**Kick-off: powered waist and leg assist exoskeleton**

Warehouse and parcel staff lift cartons of up to 20 kg, held about 0.4 m in front of the hips, all shift long, and walk or run between lifts. Their backs tire first. We want a powered exoskeleton, worn over work clothes, that helps extend the trunk in a lift and swings the thighs in walking. The wearer's own hands carry the load.

**Volume and price:** 100 a year. A premium product.

**Assistance**
- 42 N m peak and 17.5 N m rated at each hip.
- Peak torque while rising at up to 100°/s.
- It keeps assisting at hip speeds up to 600°/s, for running.
- Rated torque for 3 s in every 30 s, all shift, in a room at 30 °C.
- Two hours of such work away from the mains. Energy is replenished or exchanged without tools.

**Fit and movement**
- Hip flexion 115° forward and 20° back; the leg moves 25° to either side.
- Hips up to 320 mm wide over clothes; at least 50 mm of thigh length adjustment.
- No more than 600 mm across the hips, for aisles and doorways, and 220 mm behind the hip joint.
- Total mass below 6 kg.

**Safety**
- One stop control on the device removes all torque within 0.1 s. With no power, the wearer must be able to walk on.
- Bare metal that can be touched briefly stays at or below 51 °C, the limit for contact of under a minute.
- No place at the hip may trap fingers.

**Environment:** indoor halls, 5 to 30 °C, with dust, lint, sweat and occasional dripping water. Whatever lies against the body must come off for washing.

Processes, suppliers and construction are open. Please show the load path through the wearer's body first, because comfort will decide whether people keep it on.

## Design

**What a lift asks of two hips**

1. **The torque suits the carton.** 20 kg at 0.4 m is 20 × 9.81 × 0.4 = 78 N m. Two hips at 42 N m give 84 N m.

2. **The body takes the reaction over long levers.** Each thigh pad sits 331 mm below the hip axis, so it presses with 42 / 0.331 = 127 N. About the lumbar pad, two thighs need 254 × 0.49 / 0.4, or about 310 N, at the shoulders; I load each strap anchor with 157 N. The lumbar pad takes the sum, 564 N: 36 kPa on 196 × 80 mm, so it needs a wearing test. A waist belt alone would have to react 84 N m over some 80 mm of height, about 1 kN. So a spine and shoulder harness join the belt.

**Strong in a lift, free in a stride**

3. **One drive sits at each hip.** A central drive with cables would pull 42 / 0.05 = 840 N on a 50 mm radius pulley, with sheath friction in every step.

4. **The drive is a flat outer-rotor motor with one 8:1 planetary stage.** With a 13 mm stack the motor would give 2.2 N m at 7.5 A and 5.25 N m at 18 A; times 8, less some 3% in the gears, that is only about 17.1 and 41 N m. So the stack is ordered 14.3 mm long and gives a tenth more. Without gears, eight times the 301 g motor would weigh 2.4 kg a side. With 50:1, a leg at 600°/s would spin the rotor at 5,000 rpm; here it is 800. There is no brake.

5. **The gears nest inside the stator.** The ring gear is 56 mm across in a 62 mm stator bore, which keeps the drive flat. The teeth are 12, 36 and 84 at module 0.6. At peak, each of three planets takes 5.41 / (3 × 0.0036) = 501 N per mesh. Tooth stresses at that load are still to be worked out. Sun and planets are case-hardened 16MnCr5; the ring is 42CrMo4.

6. **One crossed roller bearing, 40 × 65 × 10, carries the output.** The thigh push acts about 105 mm inward of it: 127 N plus 13 N m make an equivalent load near 640 N, against 10.6 kN static capacity.

7. **Current limits speed at peak torque.** Each driver draws at most 12 A: 36 × 12 = 432 W. For 42 N m after the gears, the motor takes 16.9 A. The longer winding has up to a tenth more resistance, so copper takes up to 49 × 1.1 × (16.9 / 7.5)² = 274 W. That leaves 158 W for 42 / 0.97 = 43.3 N m, or about 210°/s. The 100°/s target holds until the pack sags to about 29 V; a winding 25 K warmer loses a tenth more and needs about 31 V.

8. **Heat leaves outward.** The aluminium cap and arm core shed an estimated 0.4 W/K. At 30 °C and a 51 °C case that is 8 W; rated torque loses 50 W, so it can run at least a seventh of the time. A thermistor eases assistance off before 51 °C.

**Letting the leg swing sideways**

9. **The side hinge lies 70 mm below the hip axis, on the crank.** Above the drive it would have to swing the motor, and its wires would cross a moving joint. An 8 mm pin in two bushes, 35 mm between centres, takes 127 × 0.276 = 35 N m, because the thigh push acts 261 mm below the pin and 90 mm inward of it. That is about 1,000 N per bush. Flats on the link's head meet the fork at 30° either way.

10. **The crank bolts on with six M4 screws and two 4 mm dowels at 16 mm radius.** If the screws slipped, each dowel would take 42 / (2 × 0.016) = 1.3 kN, 104 MPa in shear.

11. **Rubber pads stop the crank 5° beyond the controlled range.** They sit on a block inside a guard ring that turns with the crank and closes the gap to fingers.

12. **The cuff slides along nine holes, 12 mm apart.** Its screws stand three holes apart, which gives six lengths over 60 mm. At the shortest, the thigh push rises to 42 / 0.273 = 154 N, which also adds about 7% to the arm and spine loads below. The 22 × 6.35 mm start of the bow's bend then sees 154 × 0.084 = 13 N m, or 87 MPa in bending; with the twist further round, the bow reaches about 110 MPa.

**A backbone that passes round the waist**

13. **Each side arm is one bent 7.94 mm plate of 7075.** Its rear leg twists under 42 + 127 × 0.15 = 61 N m. Where a 4 mm hole leaves 54 mm of width, shear is about 59 MPa. The arm winds up by an estimated 3°, still to be tested. A thinner plate would lose stiffness with the cube of its thickness.

14. **Four M5 screws join each arm to a 9 mm cross beam.** Over 42 mm of height, 61 N m pulls about 0.73 kN on each of two screws. A second set of threads lets each arm sit 10 mm wider.

15. **The spine core is a 7.94 mm plate on edge, with windows.** The highest stress is just above the beam, where the plate is solid but only 25 mm deep: 314 N × 0.363 m = 114 N m gives about 140 MPa. At the lowest window, 314 N × 0.329 m = 103 N m puts 3.75 kN in each 6.5 mm flange: 73 MPa, plus about 46 MPa of local bending. Fatigue at the holes and window corners of arms and spine must be calculated before release.

**Power on the back, wires out of sight**

16. **A 36 V, 72 Wh pack forms the lower rear of the lumbar box.** Two pegs guide it 17 mm before it seats, its socket floats 0.8 mm, and two side latches release it. A bulkhead keeps the electronics apart.

17. **A power pair and a CAN lead run inside each arm.** They end on the fixed side of the drive. Slit rubber grommets go on after the plugs have passed.

18. **The rocker switch is the stop.** It opens the power transistors within 0.1 ms and shuts down the 5 V rail. After any start, the motors wait for the mode button.

**Making 100 a year**

No piece needs a mould, because 100 sets would not repay one.
- **Turned and milled aluminium:** 6061 for housing, cap and end plate, where each bearing seat is turned in one chucking with the ring gear's seat or the plate's pilot; 7075 for crank, link, carrier and beam.
- **Laser-cut plate:** arm cores, spine, yoke, hip plates and thigh bows. Outlines carry the shape; fitted holes are finished in jigs.
- **Gears:** sun and planets hobbed, hardened and ground; ring broached.
- **Sintered PA12:** thigh shells, finger guards, lead guides, hinge covers and dock carrier.
- **Filament prints:** ASA for the box and for the arm and spine shells, flame-retardant ABS for the battery case; visible faces are sanded and painted.
- **Cut soft goods:** foam, rubber and webbing.
- **Bought:** motors, bearings, cells, connectors, switches, buckles, screws and dowels.

**Putting it together**

1. Bond the ring gear; fit output bearing, retainer, stator and lead guide.
2. Fit the greased planet carrier, then the rotor. The sun's tail enters the carrier before the magnets reach the stator, and guides the rotor in.
3. Close with wave washer and end plate; add the driver board and grommets.
4. Bolt spine to beam and beam into the box front; add arms, drives, cranks, stop blocks and hip plates.
5. Lay the leads; fit arm shells and caps. Fit the slot plugs and the two lumbar boards, close the box, and add spine shell and yoke.
6. Pin on the thigh links and cover their hinges; fit harness and pads; dock the battery.

For service, the caps unscrew, the battery unclips, and the body pads and arm liners peel off hook-and-loop tape.

**Does it meet the brief?**

| Target | Verdict |
|---|---|
| 42 and 17.5 N m | Not shown yet: with gear losses of some 3%, the peak takes 42 / (8 × 0.97) = 5.41 N m from the motor, which gives 5.25 × 1.1 = 5.775 at 18 A; the rated torque takes 2.26 of its 2.42 N m at 7.5 A. Both margins are 7% on a guessed loss, so the torque must be measured, and the stack lengthened if it falls short |
| Peak torque at 100°/s | To be tested: about 210°/s at 36 V, but only (360 − 274) / 43.3 = 2 rad/s, or about 114°/s, if the pack sags to 30 V under 24 A, and 78°/s, a miss, if the winding is also 25 K warmer. The sag at 5 °C and low charge must be worked out; a stronger pack or a motor with less copper loss may be needed |
| Assist at 600°/s | Shown without load only: about 800°/s at 36 V, so 600°/s takes 27 V; the torque left there, and on a low pack, must be worked out |
| 3 s in 30 s at 30 °C; 51 °C | Met by estimate for the lifts: 50 × 0.1 = 5 W, against 8 W shed; the heat of walking assistance has to be added; to be tested |
| Two hours | About 3.8 h for the lifts alone, without walking assistance: (100 W loss + 61 W work) × 0.1 + 3 W = 19 W from 72 Wh. Two hours leave 36 − 19 = 17 W for walking, whose need isn't known yet; to be tested |
| Exchange without tools | Met |
| Hip 115°/20°, sideways 25° | Forward and back met: 130°/25°. Sideways not met yet: the hinge gives 30°, but it lies 90 mm outside and 70 mm below the wearer's hip joint, so if leg and hinge both turn 25° outward, the cuff shifts 2 × 114 × sin 12.5° = 49 mm against the thigh, down and inward: the hinge must move or the cuff must be free to shift both ways. Inward, one leg must be ahead of the other so that the cuffs pass |
| Hips 320 mm wide | Met: 343 or 363 mm between pads |
| Thigh adjustment 50 mm | Met: 60 mm along the link, 58 mm in height |
| 600 mm across, 220 mm behind | Met: 539 mm at the wide setting; 190 mm |
| Below 6 kg | To be weighed: the pieces add up to about 5.5 kg, over my own 4.7 kg budget |
| Stop within 0.1 s | The supply is cut within 0.1 ms; how fast the torque dies away is to be tested |
| Walking unpowered | No brake; drag to be tested |
| Finger traps | Guarded round the crank. On both faces of the side hinge, the gap above the link's head opens to some 9 mm and closes on the fork, so each face has a cover; the outer one stays 1 mm clear of the arm shell. Between the fork's ears both covers end at the pin's height, or the link would close on their lower edges. To be tested with a probe |
| Dust and drips | To be tested; the arm seals are open toward the wearer and need a closing strip, and the output encoder's bare board needs a coating |
| Washable pads | Met: the body pads and arm liners peel off, each thigh strap comes off with its shell, by two screws, and the belt and the other straps unscrew at their clamps |
| Premium price | Not costed |

**Trade-offs, not all of them acceptable**
- Torque is inferred from motor current, so gear friction goes unseen.
- The battery contacts carry 24 A at peak but are rated for 15 A, with 30 A peaks, so full torque on both sides must stay brief. Hot contacts can burn, so the controller holds the battery's root-mean-square current to 15 A. Lifts stay below that: 3 s at 24 A in every 30 s make 24 × √0.1 = 7.6 A.
- When the stop is pressed in mid-lift, the wearer holds the whole load. A carton could fall, so the instructions allow only cartons that the wearer can hold unaided, and trials with a tethered carton must show that he or she keeps hold of it when the torque goes.
- At the shortest setting, 154 N on a pad of about 96 × 46 mm is 35 kPa. Comfort needs a wearing test.

**What comes next**

1. Make the changes that the table calls for, finish the open sums, build one set, weigh it and run the tests named above.
2. Hold the release until it has passed them.

design.py (build123d, millimetres) builds the pieces and their assembly, and ends with product, the parts list, where each made piece names the folder of its shop programs. Its other words: bodies: what moves as one, the first standing still; joins: how the copies of a body hold; joints: a tree, each at 0 in the pose drawn; stops: copies that meet at the end of a range; couples: gears, screws, belts and cables; cables: drawn only; order: each copy with the way it comes from, and how far; show: about six seconds of the product at work; stands: false if it is held, hung or bolted down; limbs: a latch, tab or flap that bends as part of its piece; yearly: how many are made in a year; spec: the ratings, loads, sizes and flows of such a product; drives: what moves each axis; tools: tool points with their payload; tolerances: datums, sizes and fits that matter, by piece. Part 1 of 5:

FILE: design.py
"""Powered waist and hip exoskeleton: two hip drives on a lumbar frame, a spine with a shoulder harness, two thigh links."""
import functools
from math import acos, cos, degrees, pi, radians, sin, tan

from build123d import *


# ---------------------------------------------------------------- the wearer, who faces -x
LEFT, RIGHT = SIDES = (-1, 1)
HIP_Z = 416
ARM_Y = 208  # outer face of each arm core, where its drive sits
LEAN = 7  # the lumbar unit leans back
FLEXION = (-25, 130)  # the controller's range
OVERTRAVEL = 5  # from there to the pads
ABDUCTION = 30  # either way

# ---------------------------------------------------------------- screws
PITCH = {2.5: 0.45, 3: 0.5, 4: 0.7, 5: 0.8}
TAP_DRILL = {2.5: 2.05, 3: 2.5, 4: 3.3, 5: 4.2}
CLEAR = {2.5: 2.9, 3: 3.4, 4: 4.5, 5: 5.5}
CAP_HEAD = {3: 5.5, 4: 7}  # ISO 4762
DOME_HEAD = {2.5: (4.7, 1.4), 3: (5.7, 1.65), 4: (7.6, 2.2), 5: (9.5, 2.75)}  # ISO 7380
SUNK_HEAD = 2.24  # ISO 10642, times the thread
WASHER_BORE, WASHER_D, WASHER_T = 4.3, 9, 0.8  # ISO 7089 M4: it bridges the dowel's hole under the head of each block screw

# ---------------------------------------------------------------- hip drive: z runs outward from the arm core, x toward the cable channel
DRIVE_TURN = 20  # the channel lies this far behind the vertical
# Planetary stage, 8:1. Teeth and needles are packed with 3 g of synthetic EP gear grease (PAO, lithium complex, NLGI 1), which half fills the gear room;
# the output bearing's seals and the rim of the carrier's cover keep it there
MODULE, PRESSURE_ANGLE, BACKLASH = 0.6, 20, 0.04
SUN_TEETH, PLANET_TEETH, RING_TEETH = 12, 36, 84
SHIFT = 0.3  # plus on the sun, minus on planets and ring
RATIO = 1 + RING_TEETH / SUN_TEETH
PLANET_R = MODULE * (SUN_TEETH + PLANET_TEETH) / 2
PLANET_ANGLES, POST_ANGLES = (90, 210, 330), (30, 150, 270)
SUN_TIP = MODULE * (SUN_TEETH / 2 + 1 + SHIFT)
PLANET_TIP = MODULE * (PLANET_TEETH / 2 + 1 - SHIFT)
PLANET_W, PLANET_PLAY, SHIM_T, SHIM_D = 10, 0.1, 0.5, 10
SUN_LEAD, PLANET_LEAD = 0.8, 0.4  # chamfers on the ends of the teeth, by which they find each other
PLANET_PIN_D, PLANET_PIN_L, PLANET_PIN_Z = 5, 20, -1
NEEDLE_BORE = 5  # HK0509: shaft diameter, inside the needles
NEEDLE_OD = 9  # outside diameter, once pressed in
NEEDLE_L = 9  # width
NEEDLE_NEEDLE = 1.5  # needle diameter
NEEDLE_N = 10  # needles
NEEDLE_WALL = 0.5  # cup wall
PLANET_BORE, PLANET_BORE_BAND = NEEDLE_OD - 0.01, (-0.003, 0.006)  # within 9 N7, the seat of a drawn cup in steel
RING_D, RING_TIP, RING_Z, RING_TOP = 56, 24.5, 4, 15.2
LUG_D, LUG_R, LUG_TOP, LUG_ROOT, LUGS = 6, 27, 6.5, 1.7, 4
TIGHT_FIT, SLIP, BOND = 0.02, 0.02, 0.03  # a pressed pin's interference, its play in the part that comes off it, and the gap for retaining compound
# Crossed roller bearing RB 4010 UU, 40 x 65 x 10, greased, with a lip seal on each side
OUTPUT_BORE, OUTPUT_D, OUTPUT_W, OUTPUT_Z = 40, 65, 10, -8
OUTPUT_TOP = OUTPUT_Z + OUTPUT_W
NOSE_Z = OUTPUT_Z + 0.2  # the split ring stands proud of the housing, so that the retainer always squeezes it
# Carrier
CARRIER_Z = OUTPUT_Z + 0.15  # it ends short of the inner ring, so that the crank clamps that ring
FLANGE_D, FLANGE_TOP, POST_BORE, PLANET_ROOM = 47, 4.5, 24, 12
PLANET_Z = FLANGE_TOP + SHIM_T + PLANET_PLAY
POST_TOP = PLANET_Z + PLANET_W + PLANET_PLAY + SHIM_T
COVER_D, COVER_T, COVER_SCREW_R, COVER_POCKET_D, COVER_POCKET_R, COVER_POCKETS = 44, 6, 17.5, 8, 16.5, 6
COVER_FLOOR, COVER_RIM_GAP = 1, 0.3  # the cover's floor runs on over the ring gear, and shuts the gear room off from the rotor
PILOT_D, PILOT_H, OUTPUT_SCREW_R, DOWEL_D, DOWEL_L, DOWEL_IN = 20, 2.5, 16, 4, 10, 6
DOWEL_ANGLES, OUTPUT_SCREWS = POST_ANGLES[:2], 6
CARRIER_HOLLOW_D, CARRIER_HOLLOW_Z, COVER_THREAD, OUTPUT_THREAD = 19, 1.5, 7.5, 8
# Rotor, on two sealed 6801 bearings: pressed on its hub, sliding in their seats, and preloaded by a wave washer
JOURNAL_D, ROTOR_BEARING_D, ROTOR_BEARING_W, ROTOR_SHOULDER_D, BEARING_LIP_D = 12, 21, 5, 14.5, 18.5
BEARING_SEAT_D = ROTOR_BEARING_D + SLIP
INNER_BEARING_Z, OUTER_BEARING_Z = POST_TOP + 1, 27.3
WAVE_BORE, WAVE_D, WAVE_T, WAVE_ROOM, WAVE_PRESS = 18.2, 20.7, 0.3, 0.8, 0.25  # free, the washer stands higher than its room by the press on either side
WAVE_Z = OUTER_BEARING_Z + ROTOR_BEARING_W
HUB_Z, WEB_Z, WEB_TOP = POST_TOP + 0.1, 25, 26.8
HUB_TOP = WAVE_Z + 0.6
HUB_WINDOW_D, HUB_WINDOW_R, HUB_WINDOWS = 22, 27, 6
SHOULDER_Z, RIM_Z, RIM_BORE, RING_END = INNER_BEARING_Z + ROTOR_BEARING_W, 23, 80.6, 25.3
SUN_Z, SHANK_D, SHANK_TOP, SQUARE, SQUARE_D, SQUARE_TOP, SQUARE_PLAY = 4.8, 6, 21, 4.5, 5.7, 28.6, 0.1  # the square is 2 deep in the hub before the shank grips; the shank alone centres the sun
SQUARE_ROOT, SQUARE_CORNER = 0.4, 0.5  # radii at the foot of the sun's flats, and in the corners of the hub's square, which clear the shank's bore
GUIDE_D, GUIDE_PLAY, GUIDE_LEAD, TAIL_Z = 5, 0.2, 0.6, -12  # the sun's tail enters the carrier before the magnets reach the stator, and leads the rotor in
MAGNET_D, MAGNET_T = 6, 2.5  # the encoders' magnets have their poles across the diameter
# Frameless outer-rotor motor, 36 slots, 42 magnets
STATOR_BORE, STATOR_D, STACK, STATOR_Z, SLOTS, END_TURNS = 62, 81, 14.3, 7.5, 36, 2.4
ROTOR_D, ROTOR_BORE, ROTOR_Z, POLES, POLE_T = 87, 83.8, 7, 42, 1
# Housing
HOUSING_D, HOUSING_WALL, HOUSING_TOP, FLOOR, SPIGOT_D, SPIGOT_H, NOSE_D = 104, 1.5, 28.8, 2, 80, 3, 76
HOUSING_BORE = HOUSING_D - 2 * HOUSING_WALL
SEAT_D, STEP_D, STEP_Z, POST_MOUTH_D = 66, 72, 4, 59  # the stator's shoulder, the web under it, and the post's bore above the ring gear
BOLT_R, BOSS_D, BOSS_BLEND = 48, 7.6, 4.2
BOLT_ANGLES = range(30, 360, 60)
BOLT_DEPTH, PLATE_SCREW_R, PLATE_SCREW_DEPTH, RETAINER_THREAD = 11.5, 47.2, 5.5, 6.5
CHANNEL_R, CHANNEL_ANGLE, CHANNEL_CORNER = 45.4, 38, 4.2
COLLAR_D, COLLAR_PITCH, COLLAR_Z, COLLAR_TOP = 106, 1, 18, 24.5  # M106 x 1, for the cap
RETAINER_D, RETAINER_BORE, RETAINER_T, RETAINER_LIP, RETAINER_SCREW_R, RETAINER_SCREWS = 79, 57, 2.5, 1.5, 35.25, 8
# End plate and driver
PLATE_D, PLATE_Z, PLATE_WEB, PLATE_RIM_R, PLATE_BOSS_D, PLATE_HOLE_D = 104.4, 27.8, 1.5, 43, 25, 3.2
PLATE_BAY, PLATE_BAY_R, PLATE_BAY_ANGLES = (11, 16, 3.3), 43.6, (45, 75, 105, 135, 225, 255, 285, 315)  # the rim is hollowed between its screws
PLATE_TOP = HUB_TOP + 1
O_RING_CORD, O_RING_Z, O_GROOVE_D, O_GROOVE_W = 1.5, 31.5, 106.7, 2  # O-ring 104 x 1.5, in the cap's bore: squeezed 23%
PLATE_LEAD_IN, PLATE_LEAD_ANGLE = 1.2, 20  # the cone that enters it
WIRE_R, GROMMET_W, GROMMET_ANGLE, GROMMET_T = 48, 6.4, 30, 3  # slot and channel leave 5.5 across an XT30, which is 10.2 x 5.2; the slit grommet goes on the leads afterwards
POWER_LEAD_D, SIGNAL_LEAD_D, POWER_WIRE_Y, SIGNAL_WIRE_Y = 2.3, 2.2, 3.5, 11.6
SLIT, SQUEEZE = 0.2, 0.15  # of the rubber pieces that are pressed into slots
# Lead guide: it keeps the motor's leads off the rotor
LEAD_R, LEAD_Z, DUCT_T, DUCT_R, DUCT_HALF, DUCT_BEND = 48.9, 3.25, 1.1, (41.2, 47.6, 45.7), 18.5, 5.8  # DUCT_R: its toe, heel and top
BOARD_T, SPACER_H, DRIVER_D, DRIVER_EAR_D, DRIVER_SCREW_R = 1.6, 2, 87, 7, 47
DRIVER_SCREW_ANGLES = (60, 120, 240, 300)
DRIVER_Z = PLATE_TOP + SPACER_H
THERMAL_PAD, THERMAL_PAD_AT = (52, 18, 2.5), (0, -26)  # the board squeezes it by a fifth
# Cap: it seats on the end plate; with the arm core it gives the heat of motor and driver to the air, 0.4 W for each degree
CAP_D, CAP_FACE_D, CAP_Z, CAP_RIM, CAP_CROWN, CAP_EDGE = 110, 108, 17.3, 47.8, 51.3, 4
CAP_WALL, CAP_BORE, CAP_LEDGE_D, CAP_LEDGE_T, CAP_RECESS_D, CAP_RECESS_TOP, CAP_FLAT_D = 1.2, 104.5, 101.6, 1.2, 105.8, 44.3, 25
CAP_CORNER_D, CAP_CORNER_TOP = 104.4, 46.1  # the recess steps in under the rounded edge
CAP_RELIEF, CAP_LEAD_IN = (25, 27), 0.6  # run-out of the thread, and the cone that takes the end plate

# ---------------------------------------------------------------- crank and hinge: x rearward, y up, z outward, for the left side
HINGE_X, HINGE_DROP, HINGE_Z = 4, 70, -18
CRANK_Z, CRANK_T, CRANK_HUB_R, CRANK_REACH = -17.5, 6, 24, 55
FRONT_FACE, REAR_FACE = 60, 25  # the crank's stop faces, either side of straight down
FLANK_END = (-29, -60.5)
CRANK_WINDOW = ((-21, -25), (-32, -38), (-23, -47), (4, -47), (4, -33))
FORK_T, FORK_GAP, EAR_W, EAR_R, FORK_TOP, CRANK_CORNER = 18, 27.2, 8.5, 8, -53.5, 3.3
BRIDGE_H = 10  # from the pin to the fork's bridge, and to the two flats of the link's head that lie on it at the ends of their swing
SEAL_D, SEAL_TOP, CBORE_D, CBORE_DEPTH, MAGNET_PROUD = 56.2, -8.6, 7.6, 4.2, 0.2
CRANK_HOLLOW_D, CRANK_HOLLOW_Z = 15, -13.5
PIN_D, PIN_PLAY, PIN_HEAD_D, PIN_HEAD_T, CLIP_GROOVE_D, CLIP_T, PIN_TIP, PIN_RELIEF, PIN_BORE = 8, 0.03, 12, 2.5, 6, 0.7, 2, 0.5, 5
BUSH_D, BUSH_L, BUSH_FLANGE_D, BUSH_FLANGE_T = 10, 9.5, 15, 1
FORK_W = FORK_GAP + 2 * EAR_W
# Hinge cover: on the wearer's side of the fork, over the link's head, its stop gap and the pin's ends; its pad lies 2 behind the hip pad's face
HINGE_COVER_W, HINGE_COVER_T, HINGE_COVER_R, HINGE_COVER_RELIEF, HINGE_COVER_SCREW_Y, HINGE_COVER_THREAD, HINGE_PAD_T = 50, 4, 4, 2.4, 11.5, 7, 3
# Outer hinge cover: a strip over the stop gap, from the pin's height to 1 short of the arm shell
OUTER_COVER_H, OUTER_COVER_R, OUTER_COVER_SCREW_Y, OUTER_COVER_THREAD = 11.5, 2, 7, 5
# Stop block, hip plate and output encoder
BLOCK_R, BLOCK_W, PAD_T, PAD_H = 48, 12, 3, 13
FRONT_STOP = 270 - FRONT_FACE - FLEXION[1] - OVERTRAVEL
REAR_STOP = -90 + REAR_FACE - FLEXION[0] + OVERTRAVEL
BLOCK_BOLTS = (90 - DRIVE_TURN - 30, 90 - DRIVE_TURN - 90)
# A dowel sleeve round each of the block's screws is pressed into the block and slides into hip plate, arm core and housing: the two take the blow on a stop, and centre the encoder on the drive
SLEEVE_D, SLEEVE_BORE, SLEEVE_L, SLEEVE_IN, SLEEVE_SEAT = 6, 4.2, 30, 2.3, 2.5
SLEEVE_FLOAT = 0.2  # the upper dowel locates; the lower one stands in a slot of the housing that is so much longer, and in holes of arm core and hip plate that are so much wider
SLEEVE_FITS = (SLEEVE_D + SLIP, SLEEVE_D + SLEEVE_FLOAT)
SLEEVE_ANGLES = [[side * (90 - DRIVE_TURN - a) for a in BLOCK_BOLTS] for side in SIDES]  # on the housing, which serves either side
# The wearer leans on the hip plate: 100 N on its free edge bend it by 1 mm, and the finger guard turns 2.5 away
HIP_PLATE_TOP, HIP_PLATE_T, HIP_PLATE_R, HIP_LOBE_R, HIP_PAD_T = -24, 6.35, 49, 53, 6  # the lobe lies on the block
HIP_RIB, HIP_RIB_PITCH, HIP_BOSS_D, HIP_BAR_W, HIP_CORNER = 3.5, 23, 11, 7, 1.5
ENCODER_ANGLE = 90 - DRIVE_TURN - 14
ENCODER_T, ENCODER_BACK, ENCODER_FRONT, ENCODER_W, ENCODER_SCREWS = 1, 14, 31, 15, (-10, 16)
WIRE_SLOT, WIRE_BUSH_T = (12.5, 6), 8  # the encoder's plug passes this slot in the arm core
# Finger guard: it turns with the crank and closes the gap in which the crank meets its pads
GUARD_D, GUARD_BORE, GUARD_TOP, GUARD_FOOT_R, GUARD_FOOT_T, GUARD_PLAY, GUARD_SCREW_R, GUARD_SCREW_ANGLE = 114, 110, -8.7, 42, 4, 0.5, 47, 31
GUSSET_R, GUSSET_ARC, GUARD_NOTCH_R = 62, 28, 1.5  # where the ring grows out of the foot
GUARD_TURN = (FRONT_FACE - REAR_FACE) / 2

# ---------------------------------------------------------------- thigh link and cuff
LINK_W, LINK_T, LINK_KINK, LINK_SLANT, LINK_SHANK, LINK_BEND = 25, 6, 93, 16, 120, 80
HEAD_T, HEAD_UP, HEAD_DOWN, HEAD_CORNER, HEAD_BLEND, HEAD_BEVEL = FORK_T, 8.5, 8, 3.6, 3.048, 2.6  # flush with the fork
FLUTE_W, FLUTE_DEPTH, FLUTE_FROM, FLUTE_TO = 14, 1, 20, 88
LINK_HOLE_FROM, LINK_HOLE_PITCH, LINK_HOLES, LINK_SCREWS = 10, 12, 9, (0, 3)  # the cuff's two screws take holes three apart: six lengths, over 60
BOW_T, BOW_H, BOW_R, BOW_TOP = 6.35, (22, 18, 15), 54, (-269, -273, -276)  # height and upper edge at the start, middle and end of the bend
BOW_TAB_W, BOW_TONGUE_W, BOW_TONGUE_END, BOW_BLEND = 19, (15, 11), -354, 10
THIGH_X, THIGH_Y, THIGH_R = -14, 100, 78  # the thigh's axis
SHELL_T, SHELL_TOP, SHELL_SHOULDER, SHELL_BOTTOM, SHELL_HALF = 6, -297, -303, -359, 64  # a crescent, thinning toward its ends
SHELL_SEAT_W, SHELL_SCREW_Z = 18, (-312, -348)  # one screw above and one below the pull of pad and strap
SHELL_VENT, SHELL_VENT_AT = (32, 14), (32, -331)  # one each side of the seat, behind the pad
THIGH_PAD_T, THIGH_PAD_ANGLE = 6, 84
CUFF_AT, CUFF_TILT, CUFF_BAR_Y, CUFF_TOE, CUFF_DEPTH, CUFF_W, CUFF_TURNS = (-52, -343), 30, 66, 11, 100, 52, (56, 34)

# ---------------------------------------------------------------- side arm, unrolled: a along it, w up the back, h outward from the core
# The rear leg carries the hip's reaction in torsion, 60 N m at peak; its thickness is sized for that
CORE_T, CORE_R, CORE_BORE, CORE_BEND_R, BEND_FROM = 7.94, 53, SPIGOT_D + 0.3, 48, 54
BEND_MID_R = CORE_BEND_R + CORE_T / 2
BEND_TO = BEND_FROM + BEND_MID_R * pi / 2
BEAM_W = 155  # height of the arms' and the beam's middle
CORE_UPPER, CORE_LOWER = (131, 165, BEAM_W + 29), (62, 114, BEAM_W - 29)  # edges at the start, middle and end of the bend
CORE_TANGENT, CORE_END_Y, CORE_NOTCH, CORE_NOTCH_Y = 135, 37, 24, 64
CORE_WAIST_R, CORE_SCALLOPS, CORE_EAR_R, CORE_BLEND = 45.5, (167, 347), 5, 5  # below the arm, the ring is cut back between its bolts
CORE_WINDOW = ((-2, 54), (22, 51), (43, 57), (44, 92), (25, 86))
ARM_SCREW_Y, ARM_SCREW_W, WIDTH_STEP = (45, 65), 21, 10  # each arm can be set one step wider
ARM_RING_D, ARM_RING_TOP, ARM_WALL, ARM_FULL = 115, 17, 1.5, 6
ARM_PLAY, TAIL_PLAY, TAIL_NOTCH = 1.5, 0.4, (141, 163)  # the shell's tail rides on the core, clear of the box; its notch passes the leads
ARM_ROWS = [  # upper edge, lower edge, height
    ((-44, 36), (51, -24), 14), ((-24, 59), (56, 8), 14.5), ((0, 83), (59, 38), 14), ((26, 108), (67, 62), 12.5),
    ((52, 134), (80, 84), 11), ((78, 161), (93, 102), 9), ((105, 181), (112, 114), 7.5),
    ((127, 190), (129, 118), 6), ((146, 192), (146, 118), 5.5), ((162, 192), (162, 118), 5.5), ((178, 192), (178, 118), 5.5), ((195, 192), (195, 118), 5.5)]
ARM_BOSSES, ARM_BOSS_D, ARM_PILOT_D = ((-8, 62), (46, 47)), 7, 2.4
EYE_AT, EYE_SLOPE, EYE_L, EYE_H, EYE_SLOT = (2, 85), 44, 46, 8, (32, 3)
LINER_T, LINER_ARC, LINER_UPPER, LINER_LOWER = 4, (6, 66), (145, 170, 189), (67, 98, 118)

# ---------------------------------------------------------------- lumbar unit: x across, y up the back, z rearward from the hip axis
BOX_FRONT, BOX_SEAM, BOX_REAR, BOX_BOTTOM, BOX_TOP = 99, 143, 165, 33, 222
BOX_HALF = 110
BOX_WALL, REAR_WALL, BOX_TOP_R, BOX_BOTTOM_R, BOX_REAR_R, BOX_FRONT_R = 1.8, 1.6, 22, 28, 9, 4
CHIN_FROM, CHIN_TO, CHIN_R = 106, 138, 60
BOX_SCREW_X, BOX_SCREW_Y, BOX_BOSS_D, BOX_BOSS_H, WELL_D = 101, (132, 198), 9, 11, 6.4
BOX_HOLE_D = 3.6  # ISO 273 coarse, for screws that stand far apart in two printed halves
BEAM_Z = BEND_FROM + CORE_BEND_R + CORE_T
BEAM_T, BEAM_H, BEAM_HALF, BEAM_NOTCH, BEAM_NOTCH_X, GROOVE_DEPTH = 9, 56, 82, 28, 42, 1
BEAM_TOP = BEAM_Z + BEAM_T
BEAM_SCREW_X, BEAM_SCREW_Y, BEAM_WINDOW = 20, 20, (19, 26)
SPINE_SCREW_Y = (-22.5, -7.5, 7.5, 22.5)
STANDOFF_X, STANDOFF_H, BOARD_SIZE, BOARD_OFFSET, BOARD_HOLE_Y = 35, 25, (124, 42), 22, (6, 24)
BOARD_Z = BEAM_TOP + STANDOFF_H
# The box's lower rear is the battery: a closed, ribbed case that docks on a plug and comes off when its two side latches are pressed
CELL_D, CELL_L, CELLS, PACK_Y, PACK_Z, PACK_END, PACK_RAIL = 18.4, 65, 10, 73.5, 151.3, 1.5, 10  # 18650 cells
PACK_SIZE = (CELLS * CELL_D + 2, CELL_L + 2 * PACK_END, CELL_D + 1.6)
GUARD_BOARD, GUARD_BOARD_Y = (110, 30, 3), 16  # the pack's protection board
CASE_WALL, CASE_PLAY, BAY_PLAY = 1.6, 0.2, 0.4
TUB_W, TUB_H = (size + 2 * (CASE_PLAY + CASE_WALL) for size in PACK_SIZE[:2])
TUB_Z, CASE_TOP = PACK_Z - PACK_SIZE[2] / 2, PACK_Y + TUB_H / 2
BULKHEAD_Y, BULKHEAD_PORT = CASE_TOP + BAY_PLAY, ((73, 90), (112, 127))  # it shuts the boards off from the battery's bay
CASE_RIB_T, CASE_RIB_L, CASE_RIB_Z, CASE_RIB_GAP = 1.6, 54, 156.6, 6  # between the cells; under a blow they bear on the holder's rails
CRADLE_X, CRADLE_T, CRADLE_TOP, CRADLE_SIDE_Y = (-78, -39, 0, 39, 78), 2, 71, 63
LATCH_Y, LATCH_TOP, LATCH_SLIT, HOOK_Y, HOOK_T, HOOK_CATCH = (70, 100), 155, 1, (71, 79), 1.8, 0.8
LATCH_T, LATCH_TRAVEL, LATCH_SWING = 2.4, 1.6, 3.5  # a rib stops each hook there, with its tongue at 0.9% strain
RIM_W, RIM_H, LIP_H, LIP_PLAY = 1.7, 5, 2, 0.3  # inside the front half's edge: the rear half fits over its lip, and the latches hook under it
BOND_GAP, LID_ROOM = 0.05, 3.9
# Two pegs on the battery's lid enter their tubes 17 before it seats; they and the cradle carry the pack
PEG_X, PEG_Y, PEG_D, PEG_L, PEG_TIP, PEG_FOOT, PEG_PLAY, PEG_SLOT = 40, 99, 7, 20, (4, 4), (12, 2), 0.3, 1.2  # tip and foot: diameter and length; the left tube is a slot
# The dock's socket floats on two shoulder screws; its funnel takes the lid's nose 9 before the pack seats, and the plug meets it at 6
DOCK_AT, DOCK_WALL, DOCK_GAP, DOCK_PLAY, DOCK_LEAD_IN, DOCK_FLOAT = (65, 94, 126), 1.6, 0.4, 0.2, 1, 0.8
DOCK_POCKET_GAP = 0.15  # for the glue, round the 10.2 x 5.2 body of an XT30
DOCK_EAR_AT, DOCK_EAR_W, DOCK_EAR_Z, DOCK_EAR_PLAY, DOCK_PILLAR_D = (11.5, -9), 9, 1, 0.4, 8
DOCK_SCREW = (4, 4, 7, 3, 7)  # M3 shoulder screw: diameter and length of shoulder and head, length of thread
SET_SLOT_W, SLOT_PLUG_T = 12, 2  # the arms' screws are reached through four slots, which rubber plugs shut
PACK_FOAM, PACK_FOAM_Y = (160, 6, 2.5), 30.5  # a strip on each rail of the pack, squeezed by a third
ARM_SEAL_T, ARM_SEAL_W, SPINE_SEAL, SEAL_GRIP = 4, 3.5, (18, 42, 4), 0.7  # closed-cell collars that keep drips out where arms and spine enter the box
SOCKET_AT, BUTTON_AT, SWITCH_AT = (165, 131), (165, 129), (96, 124)  # y and z on the side walls
LIGHT_X, LIGHT_Y, LIGHT_D, LIGHT_L = (-12, -4, 4, 12), 192, 3, 17
LUMBAR_PAD, LUMBAR_PAD_Y = (196, 80, 8), 158

# ---------------------------------------------------------------- spine and yoke: u rearward, w up the back
SPINE_FRONT, SPINE_KNEE, YOKE_TILT, SPINE_WALL, SPINE_FULL = 101, 430, 13, 1.5, 3.5
SPINE_ROWS = [  # w, front, rear, half width
    (222.3, 98, 159, 41), (250, 98, 150, 38), (280, 98, 141, 34), (320, 98, 134, 30), (360, 98, 131, 28), (400, 97, 128, 27),
    (440, 93, 121, 26), (480, 85, 111, 26), (520, 76, 100, 26), (552, 69, 90, 24), (579, 62, 81, 19)]
SPINE_T, SPINE_COVER_T, SPINE_FLANGE, COVER_PLAY, COVER_LEDGE = 7.94, 2, 6.5, 0.6, 2
SPINE_HEEL, SPINE_BACK = ((133, 124), (143, 170), (143, 196), (137, 220)), ((137, 270), (128, 345), (123, 405), (107, 472), (91, 533), (77, 576))
SPINE_TIES, SPINE_TIE_W, SPINE_WINDOW_R, SPINE_THREAD, FOOT_THREAD = (216, 258, 294, 330, 366, 400), 9, 4, 7.5, 10
HANGER_AT, HANGER_D, HANGER_BORE = (68, 590), 17, 8
YOKE_T, YOKE_PAD_T, YOKE_WINDOW_R = 3.42, 8, 3
YOKE_HALF = ((30, 0), (40, 62), (97, 106), (47, 156), (24, 151))  # widths
YOKE_SCREW_X, YOKE_SCREW_Y, YOKE_BOSS_D, YOKE_BOSS_H = 15, (58, 103), 9, 18.6
YOKE_TIE_Y = (110, 138)  # two screws take the shoulders' pull straight into the spine core
YOKE_WINDOWS = (((2.5, 5), (25.5, 5), (33, 52), (2.5, 52)), ((2.5, 64), (35, 64), (89.5, 106), (73, 122), (55, 107), (24, 107), (22, 96), (2.5, 96)),
                ((33, 127), (43, 125), (55, 138), (45, 149), (33, 146)))  # in each half, behind the pad

# ---------------------------------------------------------------- harness
WEBBING_T, WEBBING_W, BELT_W, PADDED_T = 1.5, 25, 38, 4
BELT_Z, BELT_TILT, BELT_END, BELT_TURN, BELT_FRONT, BELT_SHOULDER = 88, 9, 65, 4, -113, 128
CLAMP, CLAMP_PITCH = (28, 14, 2.66), 15
STRAP_START, STRAP_ANGLE, STRAP_RISE, STRAP_TURN, STRAP_W = (-46, 112), 45, 52, 20, (42, 66, 70)
SHOULDER_WAY = [  # corner from the hips, roll of the run that leads to it, width, radius
    ((28, -98, 553), 33, 52, 60), ((-42, -96, 517), 16, 50, 60), ((-62, -108, 452), 8, 46, 100), ((-67, -124, 402), 14, 30, 0)]
SIDE_WAY = ((-5, -175, 241), (72, -181, 191))  # corners from the hips: a straight length of webbing winds round the ribs and arrives flat on its anchor
ANCHOR_AT, ANCHOR_SLOPE, ANCHOR_RUN, SIDE_DROP, SIDE_TURN = (-131, 144), 42, 33, 34, 20
BUCKLES = {  # strap: width, thickness, length, socket, slot, bar, wall, mouth
    38: (43.5, 8.5, 63, 41, 4, 4, 1.5, 7.5), 25: (31, 8, 49, 31, 3.5, 3.2, 1.4, 6)}
BAR_H, LOCK_SIZE = 5, (34, 31)
BELT_TAIL, SIDE_TAIL, CUFF_TAIL, TAIL_GAP = 50, 110, 35, 1.7  # each free end lies along its strap and runs this far past its first bend: about 200, 155 and 120 in all

# ---------------------------------------------------------------- panel switches, as sold
SWITCH_HOLE = 15  # hole in the panel
SWITCH_BEZEL = 18  # bezel's diameter
SWITCH_LIP = 1.8  # bezel's height above the panel
SWITCH_PANEL_MIN = 0.8  # thinnest panel
SWITCH_PANEL_MAX = 2.5  # thickest panel
SWITCH_DEPTH = 12  # body behind the panel's front, without terminals
SWITCH_BALL = 12.2  # rocker's diameter
SWITCH_TIP = 10  # rocker's tilt to either side
SWITCH_TABS = [(0, -3.5), (0, 3.5)]  # terminals' places
SWITCH_TAB = 4.8  # terminals' width
SWITCH_TAB_T = 0.8  # terminals' thickness
SWITCH_TAB_L = 7  # terminals' length
BUTTON_BARREL = 12  # barrel thread, major diameter
BUTTON_HEAD = 14  # head diameter
BUTTON_HEAD_H = 1.5  # head height
BUTTON_BUTTON = 9  # button diameter
BUTTON_RAISE = 0.3  # how far the button stands above the head
BUTTON_TRAVEL = 1.5  # button travel
BUTTON_THREAD_L = 12  # threaded length behind the panel's front
BUTTON_DEPTH = 18  # depth behind the panel's front, without the tabs
BUTTON_TABS = [[-2.5, 0], [2.5, 0]]  # tabs' places, x and y
BUTTON_TAB_L = 5  # tab length
BUTTON_NUT = 14  # nut across flats
BUTTON_PANEL = BOX_WALL  # panel thickness for which the nut is drawn
BUTTON_RING = []  # diameter of the light ring, on lit sizes

# ---------------------------------------------------------------- plugs: pins, pitch, width, height, socket length, plug length
CONNECTORS = {"power": (2, 5, 10.2, 5.2, 9, 10), "phase": (3, 3.5, 12.4, 5.2, 9, 10), "signal": (6, 1.25, 10.75, 4.25, 4.05, 3),
              "quad": (4, 1.25, 8.25, 4.25, 4.05, 3), "pair": (2, 1.25, 5.75, 4.25, 4.05, 3)}
PIN_SETBACK, PIN_HOLE = 13.1, {"power": 2.7, "phase": 1.9}  # the pins of XT30PW and MR30PW sockets, from their mouths
BOARD_END = BOARD_SIZE[0] / 2
DRIVER_PORTS = {"supply": ("power", 20, 0, 0), "bus A": ("signal", 26, 13.5, 0), "bus B": ("signal", 26, -13.5, 0), "motor": ("phase", -24, 0, 180), "thermistor": ("pair", -30, 12.5, 180)}
POWER_PORT_Y = 13.5
POWER_PORTS = {"left": ("power", -BOARD_END, POWER_PORT_Y, 180), "right": ("power", BOARD_END, POWER_PORT_Y, 0), "battery": ("power", BOARD_END, -POWER_PORT_Y, 0),
               "charge": ("power", -BOARD_END, -POWER_PORT_Y, 180), "switch": ("pair", BOARD_END - 1, 0, 0), "link": ("quad", 1 - BOARD_END, 0, 180)}
MAIN_PORTS = {"left": ("signal", 1 - BOARD_END, 4, 180), "right": ("signal", BOARD_END - 1, 4, 0), "link": ("quad", 1 - BOARD_END, -11, 180), "button": ("pair", BOARD_END - 1, -11, 0)}
ENCODER_PORT = ("signal", ENCODER_FRONT - 1, 0, 0)


# ================================================================ places
def polar(r, angle):
    return (r * cos(radians(angle)), r * sin(radians(angle)))


def spot(frame, *point):
    return (frame * Pos(*point)).position


def heading(frame, *way):
    return spot(frame, *way) - frame.position


def hip(side):
    return Location(Plane((0, side * ARM_Y, HIP_Z), x_dir=(-side, 0, 0), z_dir=(0, side, 0)))


def drive(side):
    return hip(side) * Rot(0, 0, 90 + side * DRIVE_TURN)


def arm(side):
    return hip(side) * Rot(0, 0, side * LEAN)


def about(side, angle):
    """Turned about the hip axis; the angle rises from straight back."""
    return hip(side) * Rot(0, 0, 90 + side * (90 - angle))


def guard_seat(side):
    return hip(side) * Rot(0, 0, side * GUARD_TURN)


def flat(side, z, thickness):
    """A piece of even thickness, which is the same way round on both sides."""
    return Pos(0, side * (ARM_Y + z) + (side > 0) * thickness, HIP_Z) * Rot(90, 0, 0)


def hinge(side):
    return flat(side, HINGE_Z, 0) * Pos(HINGE_X, -HINGE_DROP)


def hinge_cover(side):
    """On the fork's inner face, over the pin: z toward the wearer."""
    return hinge(side) * Rot(0, 90 - side * 90, 0) * Pos(0, 0, FORK_T / 2)


def outer_cover(side):
    """On the fork's outer face: z away from the wearer."""
    return hinge(side) * Rot(0, 90 + side * 90, 0) * Pos(0, 0, FORK_T / 2)


def thigh(side):
    return Pos(THIGH_X, side * THIGH_Y, HIP_Z)


def cuff(side):
    """The plane of the thigh strap, with y toward the outside of the leg."""
    return Pos(CUFF_AT[0], side * THIGH_Y, HIP_Z + CUFF_AT[1]) * Rot(0, CUFF_TILT, 0) * Rot(90 - side * 90, 0, 0)


FLIP = Rot(180, 0, 0)
TRUNK = Pos(0, 0, HIP_Z) * Rot(0, LEAN, 0)
BACK = TRUNK * Location(Plane.YZ)
YOKE_ON_TRUNK = Location(Plane.YZ) * Pos(0, SPINE_KNEE, SPINE_FRONT) * Rot(-YOKE_TILT, 0, 0)
YOKE = TRUNK * YOKE_ON_TRUNK
BELT = Pos(0, 0, HIP_Z + BELT_Z) * Rot(0, -BELT_TILT, 0)
POWER_BOARD, MAIN_BOARD = (BACK * Pos(0, BEAM_W + way * BOARD_OFFSET, BOARD_Z) for way in (-1, 1))
LINK_END = Pos(0, -LINK_KINK) * Rot(0, 0, -LINK_SLANT) * Pos(0, -LINK_SHANK)
BOW_FRONT = THIGH_X - THIGH_R - SHELL_T
BOW_Y = ARM_Y + HINGE_Z - LINK_T / 2


def ring_of(r, angles, z=0):
    return [Pos(*polar(r, a), z) for a in angles]


def side_wall(side, at):
    return Pos(side * BOX_HALF, *at) * Rot(0, side * 90, 0)


CHARGE, BUTTON, SWITCH = BACK * side_wall(LEFT, SOCKET_AT), BACK * side_wall(RIGHT, BUTTON_AT), BACK * side_wall(RIGHT, SWITCH_AT)
DOCK = Pos(*DOCK_AT) * Rot(0, -90, 0) * Pos(0, 0, -CONNECTORS["power"][3] / 2)  # the mouth of the socket on which the battery docks


def port(board, row, thickness=BOARD_T):
    return board * Pos(row[1], row[2], thickness) * Rot(0, 0, row[3])


def driver(side):
    return drive(side) * Pos(0, 0, DRIVER_Z)


def encoder(side):
    return about(side, ENCODER_ANGLE) * Pos(0, 0, HIP_PLATE_TOP + SPACER_H)


PORTS = [(row[0], port(board, row)) for board, rows in ((driver(LEFT), DRIVER_PORTS), (driver(RIGHT), DRIVER_PORTS), (POWER_BOARD, POWER_PORTS), (MAIN_BOARD, MAIN_PORTS)) for row in rows.values()]
PORTS += [(ENCODER_PORT[0], port(encoder(side), ENCODER_PORT, ENCODER_T)) for side in SIDES]


def planet_turn(side, angle):
    return angle - (angle - 90 - side * DRIVE_TURN) * RING_TEETH / PLANET_TEETH


def sun_turn(side):
    angle = PLANET_ANGLES[0]
    return angle + ((angle + 180 - planet_turn(side, angle)) * PLANET_TEETH - 180) / SUN_TEETH


def rotor(side):
    return hip(side) * Rot(0, 0, sun_turn(side))


def planets(z):
    return [hip(side) * Pos(*polar(PLANET_R, a), z) * Rot(0, 0, planet_turn(side, a)) for side in SIDES for a in PLANET_ANGLES]


def wrap(a, w, h):
    """A point of the unrolled arm, on the bent one."""
    turn = min(max(a - BEND_FROM, 0) / BEND_MID_R, pi / 2)
    r = CORE_BEND_R + CORE_T + h
    return Vector(min(a, BEND_FROM) + r * sin(turn), w, r * cos(turn) - CORE_BEND_R - CORE_T - max(a - BEND_TO, 0))


def along_leg(y):
    """The unrolled length at which the arm's rear leg is y from the middle."""
    return BEND_TO + ARM_Y - CORE_BEND_R - CORE_T - y


# ================================================================ features
def rod(d, z0, z1, mode=Mode.ADD):
    with Locations((0, 0, (z0 + z1) / 2)):
        Cylinder(d / 2, abs(z1 - z0), mode=mode)


def hole(d, z0, z1):
    rod(d, z0, z1, Mode.SUBTRACT)


def slab(length, width, z0, z1, mode=Mode.ADD):
    with Locations((0, 0, (z0 + z1) / 2)):
        Box(length, width, abs(z1 - z0), mode=mode)


def drilled_depth(d, depth):
    return abs(depth) + 3 * PITCH[d]


def tapped(d, z, depth):
    hole(d, z, z + depth)
    hole(TAP_DRILL[d], z, z + drilled_depth(d, depth) * depth / abs(depth))


def sunk(d, z, depth):
    """A countersunk clearance hole from the face z."""
    way, r = depth / abs(depth), SUNK_HEAD * d / 2
    hole(CLEAR[d], z, z + depth)
    with Locations(Pos(0, 0, z) * Rot(90 - 90 * way, 0, 0)):
        Cone(r, 0, r, align=(Align.CENTER, Align.CENTER, Align.MIN), mode=Mode.SUBTRACT)


def chamfered(profile):
    """The corners (r, z) of a turned profile, where (r, z, c) is broken by c."""
    out = []
    for k, corner in enumerate(profile):
        here = Vector(corner[:2])
        ends = [here + (Vector(profile[j % len(profile)][:2]) - here).normalized() * corner[2] for j in (k - 1, k + 1)] if len(corner) > 2 else [here]
        out += [(p.X, p.Y) for p in ends]
    return out


def section(profile):
    return Plane.XZ * Face(Wire.make_polygon(chamfered(profile)))


def outline(corners):
    """A flat face through the corners (x, y), where (x, y, r) is rounded."""
    face = Face(Wire.make_polygon([c[:2] for c in corners]))
    for x, y, r in (c for c in corners if len(c) > 2):
        face = face.fillet_2d(r, [face.vertices().sort_by_distance((x, y, 0))[0]])
    return face if face.normal_at().Z > 0 else -face


def wedge(start, end, reach=100):
    return outline([(0, 0), *(polar(reach, start + (end - start) * k / 3) for k in range(4))])


def raised(z, face):
    return Pos(0, 0, z) * face


def mirrored(shape, plane=Plane.YZ):
    with BuildPart() as piece:
        mirror(shape, plane)
    return piece.part


def flank_points(teeth, shift, root, tip, thinner, count=3):
    """Radius and half angle along an involute tooth, from root to tip."""
    angle = radians(PRESSURE_ANGLE)
    base = MODULE * teeth / 2 * cos(angle)
    involute = lambda a: tan(a) - a
    half = lambda r: degrees((pi / 2 + 2 * shift * tan(angle) - thinner / MODULE) / teeth + involute(angle) - involute(acos(min(base / r, 1))))
    start = max(root, base)
    return [(r, half(r)) for r in [root] * (root < base) + [start + (tip - start) * k / (count - 1) for k in range(count)]]


def gear_face(teeth, flank):
    edges = []
    for k in range(teeth):
        middle = 360 * k / teeth
        up, down = ([polar(r, middle + way * a) for r, a in flank] for way in (-1, 1))
        for run in (up, down):
            edges += [Edge.make_three_point_arc(*run[-3:])] + [Edge.make_line(*run[:2])] * (len(run) > 3)
        edges.append(Edge.make_three_point_arc(up[-1], polar(flank[-1][0], middle), down[-1]))
        edges.append(Edge.make_three_point_arc(down[0], polar(flank[0][0], middle + 180 / teeth), polar(flank[0][0], middle + 360 / teeth - flank[0][1])))
    return Face(Wire(edges))


def crown(place, full, count=16):
    """Half a superellipse, closed by its base; place(across, up) puts it in space, across from -1 to 1 and up from 0 to 1."""
    points = []
    for k in range(count + 1):
        c, s = cos(pi * k / count), sin(pi * k / count)
        r = (abs(c) ** full + abs(s) ** full) ** (-1 / full)
        points.append(place(r * c, r * s))
    base = [place(-1 + k / 3, 0) for k in range(7)]
    return Wire([Edge.make_spline(points, parameters=list(range(count + 1))), Edge.make_spline(base, parameters=list(range(7)))])


def cut_short(along, before, after, radius):
    """A bend is shorter than the corner that it rounds, so a straight band that meets it aslant leaves it shifted along its axis."""
    axis, angle = before.cross(after).normalized(), radians(before.get_angle(after))
    return axis * (radius * (angle - 2 * tan(angle / 2)) * along.dot(axis) / along.cross(axis).length)


def runs_of(way):
    """The shift, direction, normal and crosswise direction of each run of a band through rows (corner, across, width, radius).
    across holds for the run after the corner; with None the band runs on straight in the flat."""
    runs = []
    for (corner, across, _, radius), (end, *_) in zip(way, way[1:]):
        shift, chord = Vector(), Vector(end) - Vector(corner)
        if across is None:
            _, came, before, _ = runs[-1]
            for _ in range(40):
                along = (chord - shift).normalized()
                turn = (along - came).normalized()
                facing = turn * 2 * before.dot(turn) - before
                shift = cut_short(along, before, facing, radius)
        else:
            along, facing = chord.normalized(), chord.cross(Vector(across)).normalized()
        runs.append((shift, along, facing, facing.cross(along)))
    return zip(*runs)


def folds(way):
    """A band's two ends and its bends, each as lines (left, right, normal) on its middle surface."""
    corner, (shift, along, facing, across) = [Vector(row[0]) for row in way], runs_of(way)
    end = lambda k: [(corner[k] - across[k] * way[k][2] / 2, corner[k] + across[k] * way[k][2] / 2, facing[k])]
    zones = [end(0)]
    for k in range(1, len(way) - 1):
        widths, radius = way[k][2] if isinstance(way[k][2], tuple) else (way[k][2],) * 2, way[k][3]
        axis, angle = Axis((0, 0, 0), facing[k - 1].cross(facing[k])), facing[k - 1].get_angle(facing[k])
        onward = axis.direction.cross(facing[k - 1])
        onward *= 1 if onward.dot(along[k - 1]) > 0 else -1
        after, setback = onward.rotate(axis, angle), radius * tan(radians(angle / 2))
        inward = facing[k - 1] * (radius if after.dot(facing[k - 1]) > 0 else -radius)
        reach = lambda j, q, off, d: (across[j] * off + along[j] * ((d - off * across[j].dot(q)) / along[j].dot(q))).dot(axis.direction)
        edges = [(reach(k - 1, onward, e * widths[0] / 2, -setback), reach(k, after, e * widths[1] / 2, setback) + shift[k].dot(axis.direction)) for e in (-1, 1)]
        centre = corner[k] - onward * setback + inward
        zones.append([(*(centre - inward.rotate(axis, angle * f) + axis.direction * (a + (b - a) * f) for a, b in edges), facing[k - 1].rotate(axis, angle * f)) for f in (j / 6 for j in range(7))])
    return zones + [end(-1)]


def cross_cut(line, thickness):
    left, right, normal = line
    return Wire.make_polygon([p + normal * (way * thickness / 2) for p, way in ((left, -1), (right, -1), (right, 1), (left, 1))])


def band(zones, thickness):
    """The runs and bends of a band as one solid."""
    parts = [Solid.make_loft([cross_cut(line, thickness) for line in zone]) for zone in zones if len(zone) > 1]
    for (*start, normal), (*end, _) in ((a[-1], b[0]) for a, b in zip(zones, zones[1:])):
        parts.append(Solid.extrude(Face(Wire.make_polygon([p - normal * thickness / 2 for p in start + end[::-1]])), normal * thickness))
    return parts[0].fuse(*parts[1:], glue=True, tol=0.001) if len(parts) > 1 else parts[0]


# ================================================================ hip drive
HOUSING_PROFILE = [
    (OUTPUT_D / 2, NOSE_Z, 0.5), (NOSE_D / 2, NOSE_Z, 0.5), (NOSE_D / 2, -SPIGOT_H), (SPIGOT_D / 2, -SPIGOT_H, 0.6), (SPIGOT_D / 2, 0), (HOUSING_D / 2, 0, 0.3),
    (HOUSING_D / 2, COLLAR_Z), (COLLAR_D / 2, COLLAR_Z), (COLLAR_D / 2, COLLAR_TOP, 0.7), (HOUSING_D / 2, COLLAR_TOP),
    (HOUSING_D / 2, HOUSING_TOP, 0.3), (HOUSING_BORE / 2, HOUSING_TOP, 0.3), (HOUSING_BORE / 2, PLATE_Z), (BOLT_R - BOSS_D / 2, PLATE_Z), (BOLT_R - BOSS_D / 2, STATOR_Z + STACK),
    (POST_MOUTH_D / 2, STATOR_Z + STACK), (POST_MOUTH_D / 2, RING_TOP), (RING_D / 2, RING_TOP), (RING_D / 2, OUTPUT_TOP, 0.4), (OUTPUT_D / 2, OUTPUT_TOP)]
POST_D = STATOR_BORE - 0.06  # room for the bond


@functools.cache
def motor_room():
    """The room round the rotor, between the six bosses and behind the cable channel."""
    with BuildSketch() as room:
        Circle(HOUSING_BORE / 2)
        add(wedge(-30, 30), mode=Mode.SUBTRACT)
        Circle(BOLT_R - BOSS_D / 2)
        with Locations(*ring_of(BOLT_R, BOLT_ANGLES)):
            Circle(BOSS_D / 2, mode=Mode.SUBTRACT)
        fillet([v for v in room.vertices() if Vector(v).length > HOUSING_BORE / 2 - 0.01 and abs(v.Y) > 1], BOSS_BLEND)
    return room.sketch


@functools.cache
def channel():
    with BuildSketch() as notch:
        add(wedge(-CHANNEL_ANGLE / 2, CHANNEL_ANGLE / 2, 70))
        Circle(CHANNEL_R, mode=Mode.SUBTRACT)
        fillet([v for v in notch.vertices() if Vector(v).length < CHANNEL_R + 0.01 and abs(v.Y) > 1], CHANNEL_CORNER)
    return notch.sketch


def lugged(d, more=0.0):
    """The ring gear's rim with its four driving lugs."""
    with BuildSketch() as rim:
        Circle(d / 2)
        with PolarLocations(LUG_R, LUGS, 45):
            Circle(LUG_D / 2 + more)
        fillet([v for v in rim.vertices() if abs(Vector(v).length - d / 2) < 0.01 and abs(v.Y) > 1], LUG_ROOT + 2 * more)
    return rim.sketch


def lug_pockets():
    return lugged(RING_D - 0.1, 0.06)


def dowel_seats():
    """For either side a round seat, and a slot that points at it."""
    with BuildSketch() as seats:
        for upper, lower in SLEEVE_ANGLES:
            with Locations(polar(BOLT_R, upper)):
                Circle((SLEEVE_D + SLIP) / 2)
            with Locations(polar(BOLT_R, lower)):
                SlotCenterToCenter(SLEEVE_FLOAT, SLEEVE_D + SLIP, rotation=(upper + lower) / 2 + 90)
    return seats.sketch


RETAINER_PLACES = list(PolarLocations(RETAINER_SCREW_R, RETAINER_SCREWS, 180 / RETAINER_SCREWS))

def make_drive_housing():
    with BuildPart() as housing:
        revolve(section(HOUSING_PROFILE), Axis.Z)
        with BuildSketch(Plane.XY.offset(FLOOR)):
            add(motor_room())
            Circle(STEP_D / 2, mode=Mode.SUBTRACT)
        extrude(amount=HOUSING_TOP, mode=Mode.SUBTRACT)
        revolve(section([(POST_D / 2, STATOR_Z), (SEAT_D / 2, STATOR_Z), (SEAT_D / 2, STEP_Z), (STEP_D / 2 + 1, STEP_Z), (STEP_D / 2 + 1, HOUSING_TOP),
                         (POST_D / 2 - 0.4, HOUSING_TOP), (POST_D / 2 - 0.4, STATOR_Z + STACK), (POST_D / 2, STATOR_Z + STACK - 0.4)]), Axis.Z, mode=Mode.SUBTRACT)
        extrude(channel(), HOUSING_TOP, mode=Mode.SUBTRACT)
        extrude(raised(OUTPUT_TOP, lug_pockets()), LUG_TOP - OUTPUT_TOP, mode=Mode.SUBTRACT)
        with Locations(*ring_of(BOLT_R, BOLT_ANGLES)):
            tapped(4, 0, BOLT_DEPTH)
        extrude(dowel_seats(), SLEEVE_SEAT, dir=(0, 0, 1), mode=Mode.SUBTRACT)
        with Locations(*ring_of(PLATE_SCREW_R, BOLT_ANGLES)):
            tapped(3, PLATE_Z, -PLATE_SCREW_DEPTH)
        with Locations(*RETAINER_PLACES):
            tapped(2.5, NOSE_Z, RETAINER_THREAD)
    return housing.part


RETAINER_PROFILE = [(RETAINER_BORE / 2, -RETAINER_T, 0.3), (RETAINER_D / 2, -RETAINER_T, 0.3), (RETAINER_D / 2, RETAINER_LIP, 0.3),
                    (NOSE_D / 2 + 0.05, RETAINER_LIP, 0.3), (NOSE_D / 2 + 0.05, 0), (RETAINER_BORE / 2, 0, 0.3)]


def make_bearing_retainer():
    with BuildPart() as retainer:
        revolve(section(RETAINER_PROFILE), Axis.Z)
        with Locations(*RETAINER_PLACES):
            sunk(2.5, -RETAINER_T, RETAINER_T)
    return retainer.part


RING_ROOT = MODULE * (RING_TEETH / 2 + 1.25 - SHIFT)
RING_FLANK = flank_points(RING_TEETH, -SHIFT, RING_TIP, RING_ROOT, -BACKLASH)
RING_PROFILE = [(RING_TIP - 1, RING_Z), ((RING_D - BOND) / 2, RING_Z), ((RING_D - BOND) / 2, RING_TOP, 0.5), (RING_TIP - 1, RING_TOP)]


def make_ring_gear():
    with BuildPart() as ring:
        revolve(section(RING_PROFILE), Axis.Z)
        extrude(raised(RING_Z, lugged(RING_D - BOND)), LUG_TOP - RING_Z)
        extrude(raised(RING_Z, gear_face(RING_TEETH, RING_FLANK)), RING_TOP - RING_Z, dir=(0, 0, 1), mode=Mode.SUBTRACT)
    return ring.part


PLANET_PROFILE = [(PLANET_BORE / 2, 0, 0.3), (PLANET_TIP + 1, 0, 1 + PLANET_LEAD), (PLANET_TIP + 1, PLANET_W, 1 + PLANET_LEAD), (PLANET_BORE / 2, PLANET_W, 0.3)]


def make_planet():
    with BuildPart() as planet:
        extrude(gear_face(PLANET_TEETH, flank_points(PLANET_TEETH, -SHIFT, PLANET_TIP - 2.25 * MODULE, PLANET_TIP, BACKLASH)), PLANET_W, dir=(0, 0, 1))
        revolve(section(PLANET_PROFILE), Axis.Z, mode=Mode.INTERSECT)
    return planet.part


TAIL_D = GUIDE_D - GUIDE_PLAY
SUN_SQUARE_PROFILE = [(0, SHANK_TOP), (SQUARE_D / 2, SHANK_TOP), (SQUARE_D / 2, SQUARE_TOP, 0.6), (0, SQUARE_TOP)]
SUN_SHANK_PROFILE = [(0, HUB_Z), ((SHANK_D + TIGHT_FIT) / 2, HUB_Z), ((SHANK_D + TIGHT_FIT) / 2, SHANK_TOP - 0.3), (SQUARE_D / 2, SHANK_TOP), (0, SHANK_TOP)]
SUN_FLAT = (SQUARE - SQUARE_PLAY) / 2
SUN_TAIL_PROFILE = [(0, TAIL_Z), (TAIL_D / 2, TAIL_Z, GUIDE_LEAD), (TAIL_D / 2, SUN_Z), (0, SUN_Z)]


def make_sun_gear():
    with BuildPart() as sun:
        extrude(raised(SUN_Z, gear_face(SUN_TEETH, flank_points(SUN_TEETH, SHIFT, SUN_TIP - 2.25 * MODULE, SUN_TIP, BACKLASH))), HUB_Z - SUN_Z, dir=(0, 0, 1))
        revolve(section([(0, SUN_Z), (SUN_TIP + 1, SUN_Z, 1 + SUN_LEAD), (SUN_TIP + 1, HUB_Z), (0, HUB_Z)]), Axis.Z, mode=Mode.INTERSECT)
        revolve(section(SUN_TAIL_PROFILE), Axis.Z)
        revolve(section(SUN_SHANK_PROFILE), Axis.Z)
        revolve(section(SUN_SQUARE_PROFILE), Axis.Z)
        waste = Plane.XZ * outline([(SUN_FLAT, SHANK_TOP, SQUARE_ROOT), (SHANK_D, SHANK_TOP), (SHANK_D, SQUARE_TOP), (SUN_FLAT, SQUARE_TOP)])
        for angle in range(0, 360, 90):
            extrude(Rot(0, 0, angle) * waste, SHANK_D, both=True, mode=Mode.SUBTRACT)
    return sun.part


PILOT_FLOOR = OUTPUT_Z + PILOT_H + 0.5
CARRIER_PROFILE = [(CARRIER_HOLLOW_D / 2, PILOT_FLOOR), (PILOT_D / 2, PILOT_FLOOR), (PILOT_D / 2, CARRIER_Z, 0.4), (OUTPUT_BORE / 2, CARRIER_Z, 0.5), (OUTPUT_BORE / 2, OUTPUT_TOP),
                   (FLANGE_D / 2, OUTPUT_TOP, 0.3), (FLANGE_D / 2, POST_TOP), (POST_BORE / 2, POST_TOP), (POST_BORE / 2, FLANGE_TOP),
                   (GUIDE_D / 2, FLANGE_TOP, GUIDE_LEAD), (GUIDE_D / 2, CARRIER_HOLLOW_Z), (CARRIER_HOLLOW_D / 2, CARRIER_HOLLOW_Z)]


def make_carrier():
    with BuildPart() as carrier:
        revolve(section(CARRIER_PROFILE), Axis.Z)
        with Locations(*ring_of(PLANET_R, PLANET_ANGLES)):
            hole(2 * PLANET_ROOM, FLANGE_TOP, POST_TOP)
            hole(PLANET_PIN_D - TIGHT_FIT, PLANET_PIN_Z - 0.5, FLANGE_TOP)
        with Locations(*ring_of(COVER_SCREW_R, POST_ANGLES)):
            tapped(3, POST_TOP, -COVER_THREAD)
        with PolarLocations(OUTPUT_SCREW_R, OUTPUT_SCREWS):
            tapped(4, CARRIER_Z, OUTPUT_THREAD)
        with Locations(*ring_of(OUTPUT_SCREW_R, DOWEL_ANGLES)):
            hole(DOWEL_D - TIGHT_FIT, OUTPUT_Z, OUTPUT_Z + DOWEL_IN + 0.5)
    return carrier.part


COVER_RIM_R = POST_MOUTH_D / 2 - COVER_RIM_GAP
COVER_PROFILE = [(BEARING_LIP_D / 2, 0), (COVER_RIM_R, 0, 0.3), (COVER_RIM_R, COVER_FLOOR), (COVER_D / 2, COVER_FLOOR), (COVER_D / 2, COVER_T, 0.3), (BEARING_SEAT_D / 2, COVER_T, 0.3),
                 (BEARING_SEAT_D / 2, INNER_BEARING_Z - POST_TOP), (BEARING_LIP_D / 2, INNER_BEARING_Z - POST_TOP)]


def make_carrier_cover():
    with BuildPart() as cover:
        revolve(section(COVER_PROFILE), Axis.Z)
        with Locations(*ring_of(PLANET_R, PLANET_ANGLES)):
            hole(PLANET_PIN_D + SLIP, 0, COVER_T)
        with Locations(*ring_of(COVER_SCREW_R, POST_ANGLES)):
            sunk(3, COVER_T, -COVER_T)
        with PolarLocations(COVER_POCKET_R, COVER_POCKETS):
            hole(COVER_POCKET_D, COVER_FLOOR, COVER_T)
    return cover.part
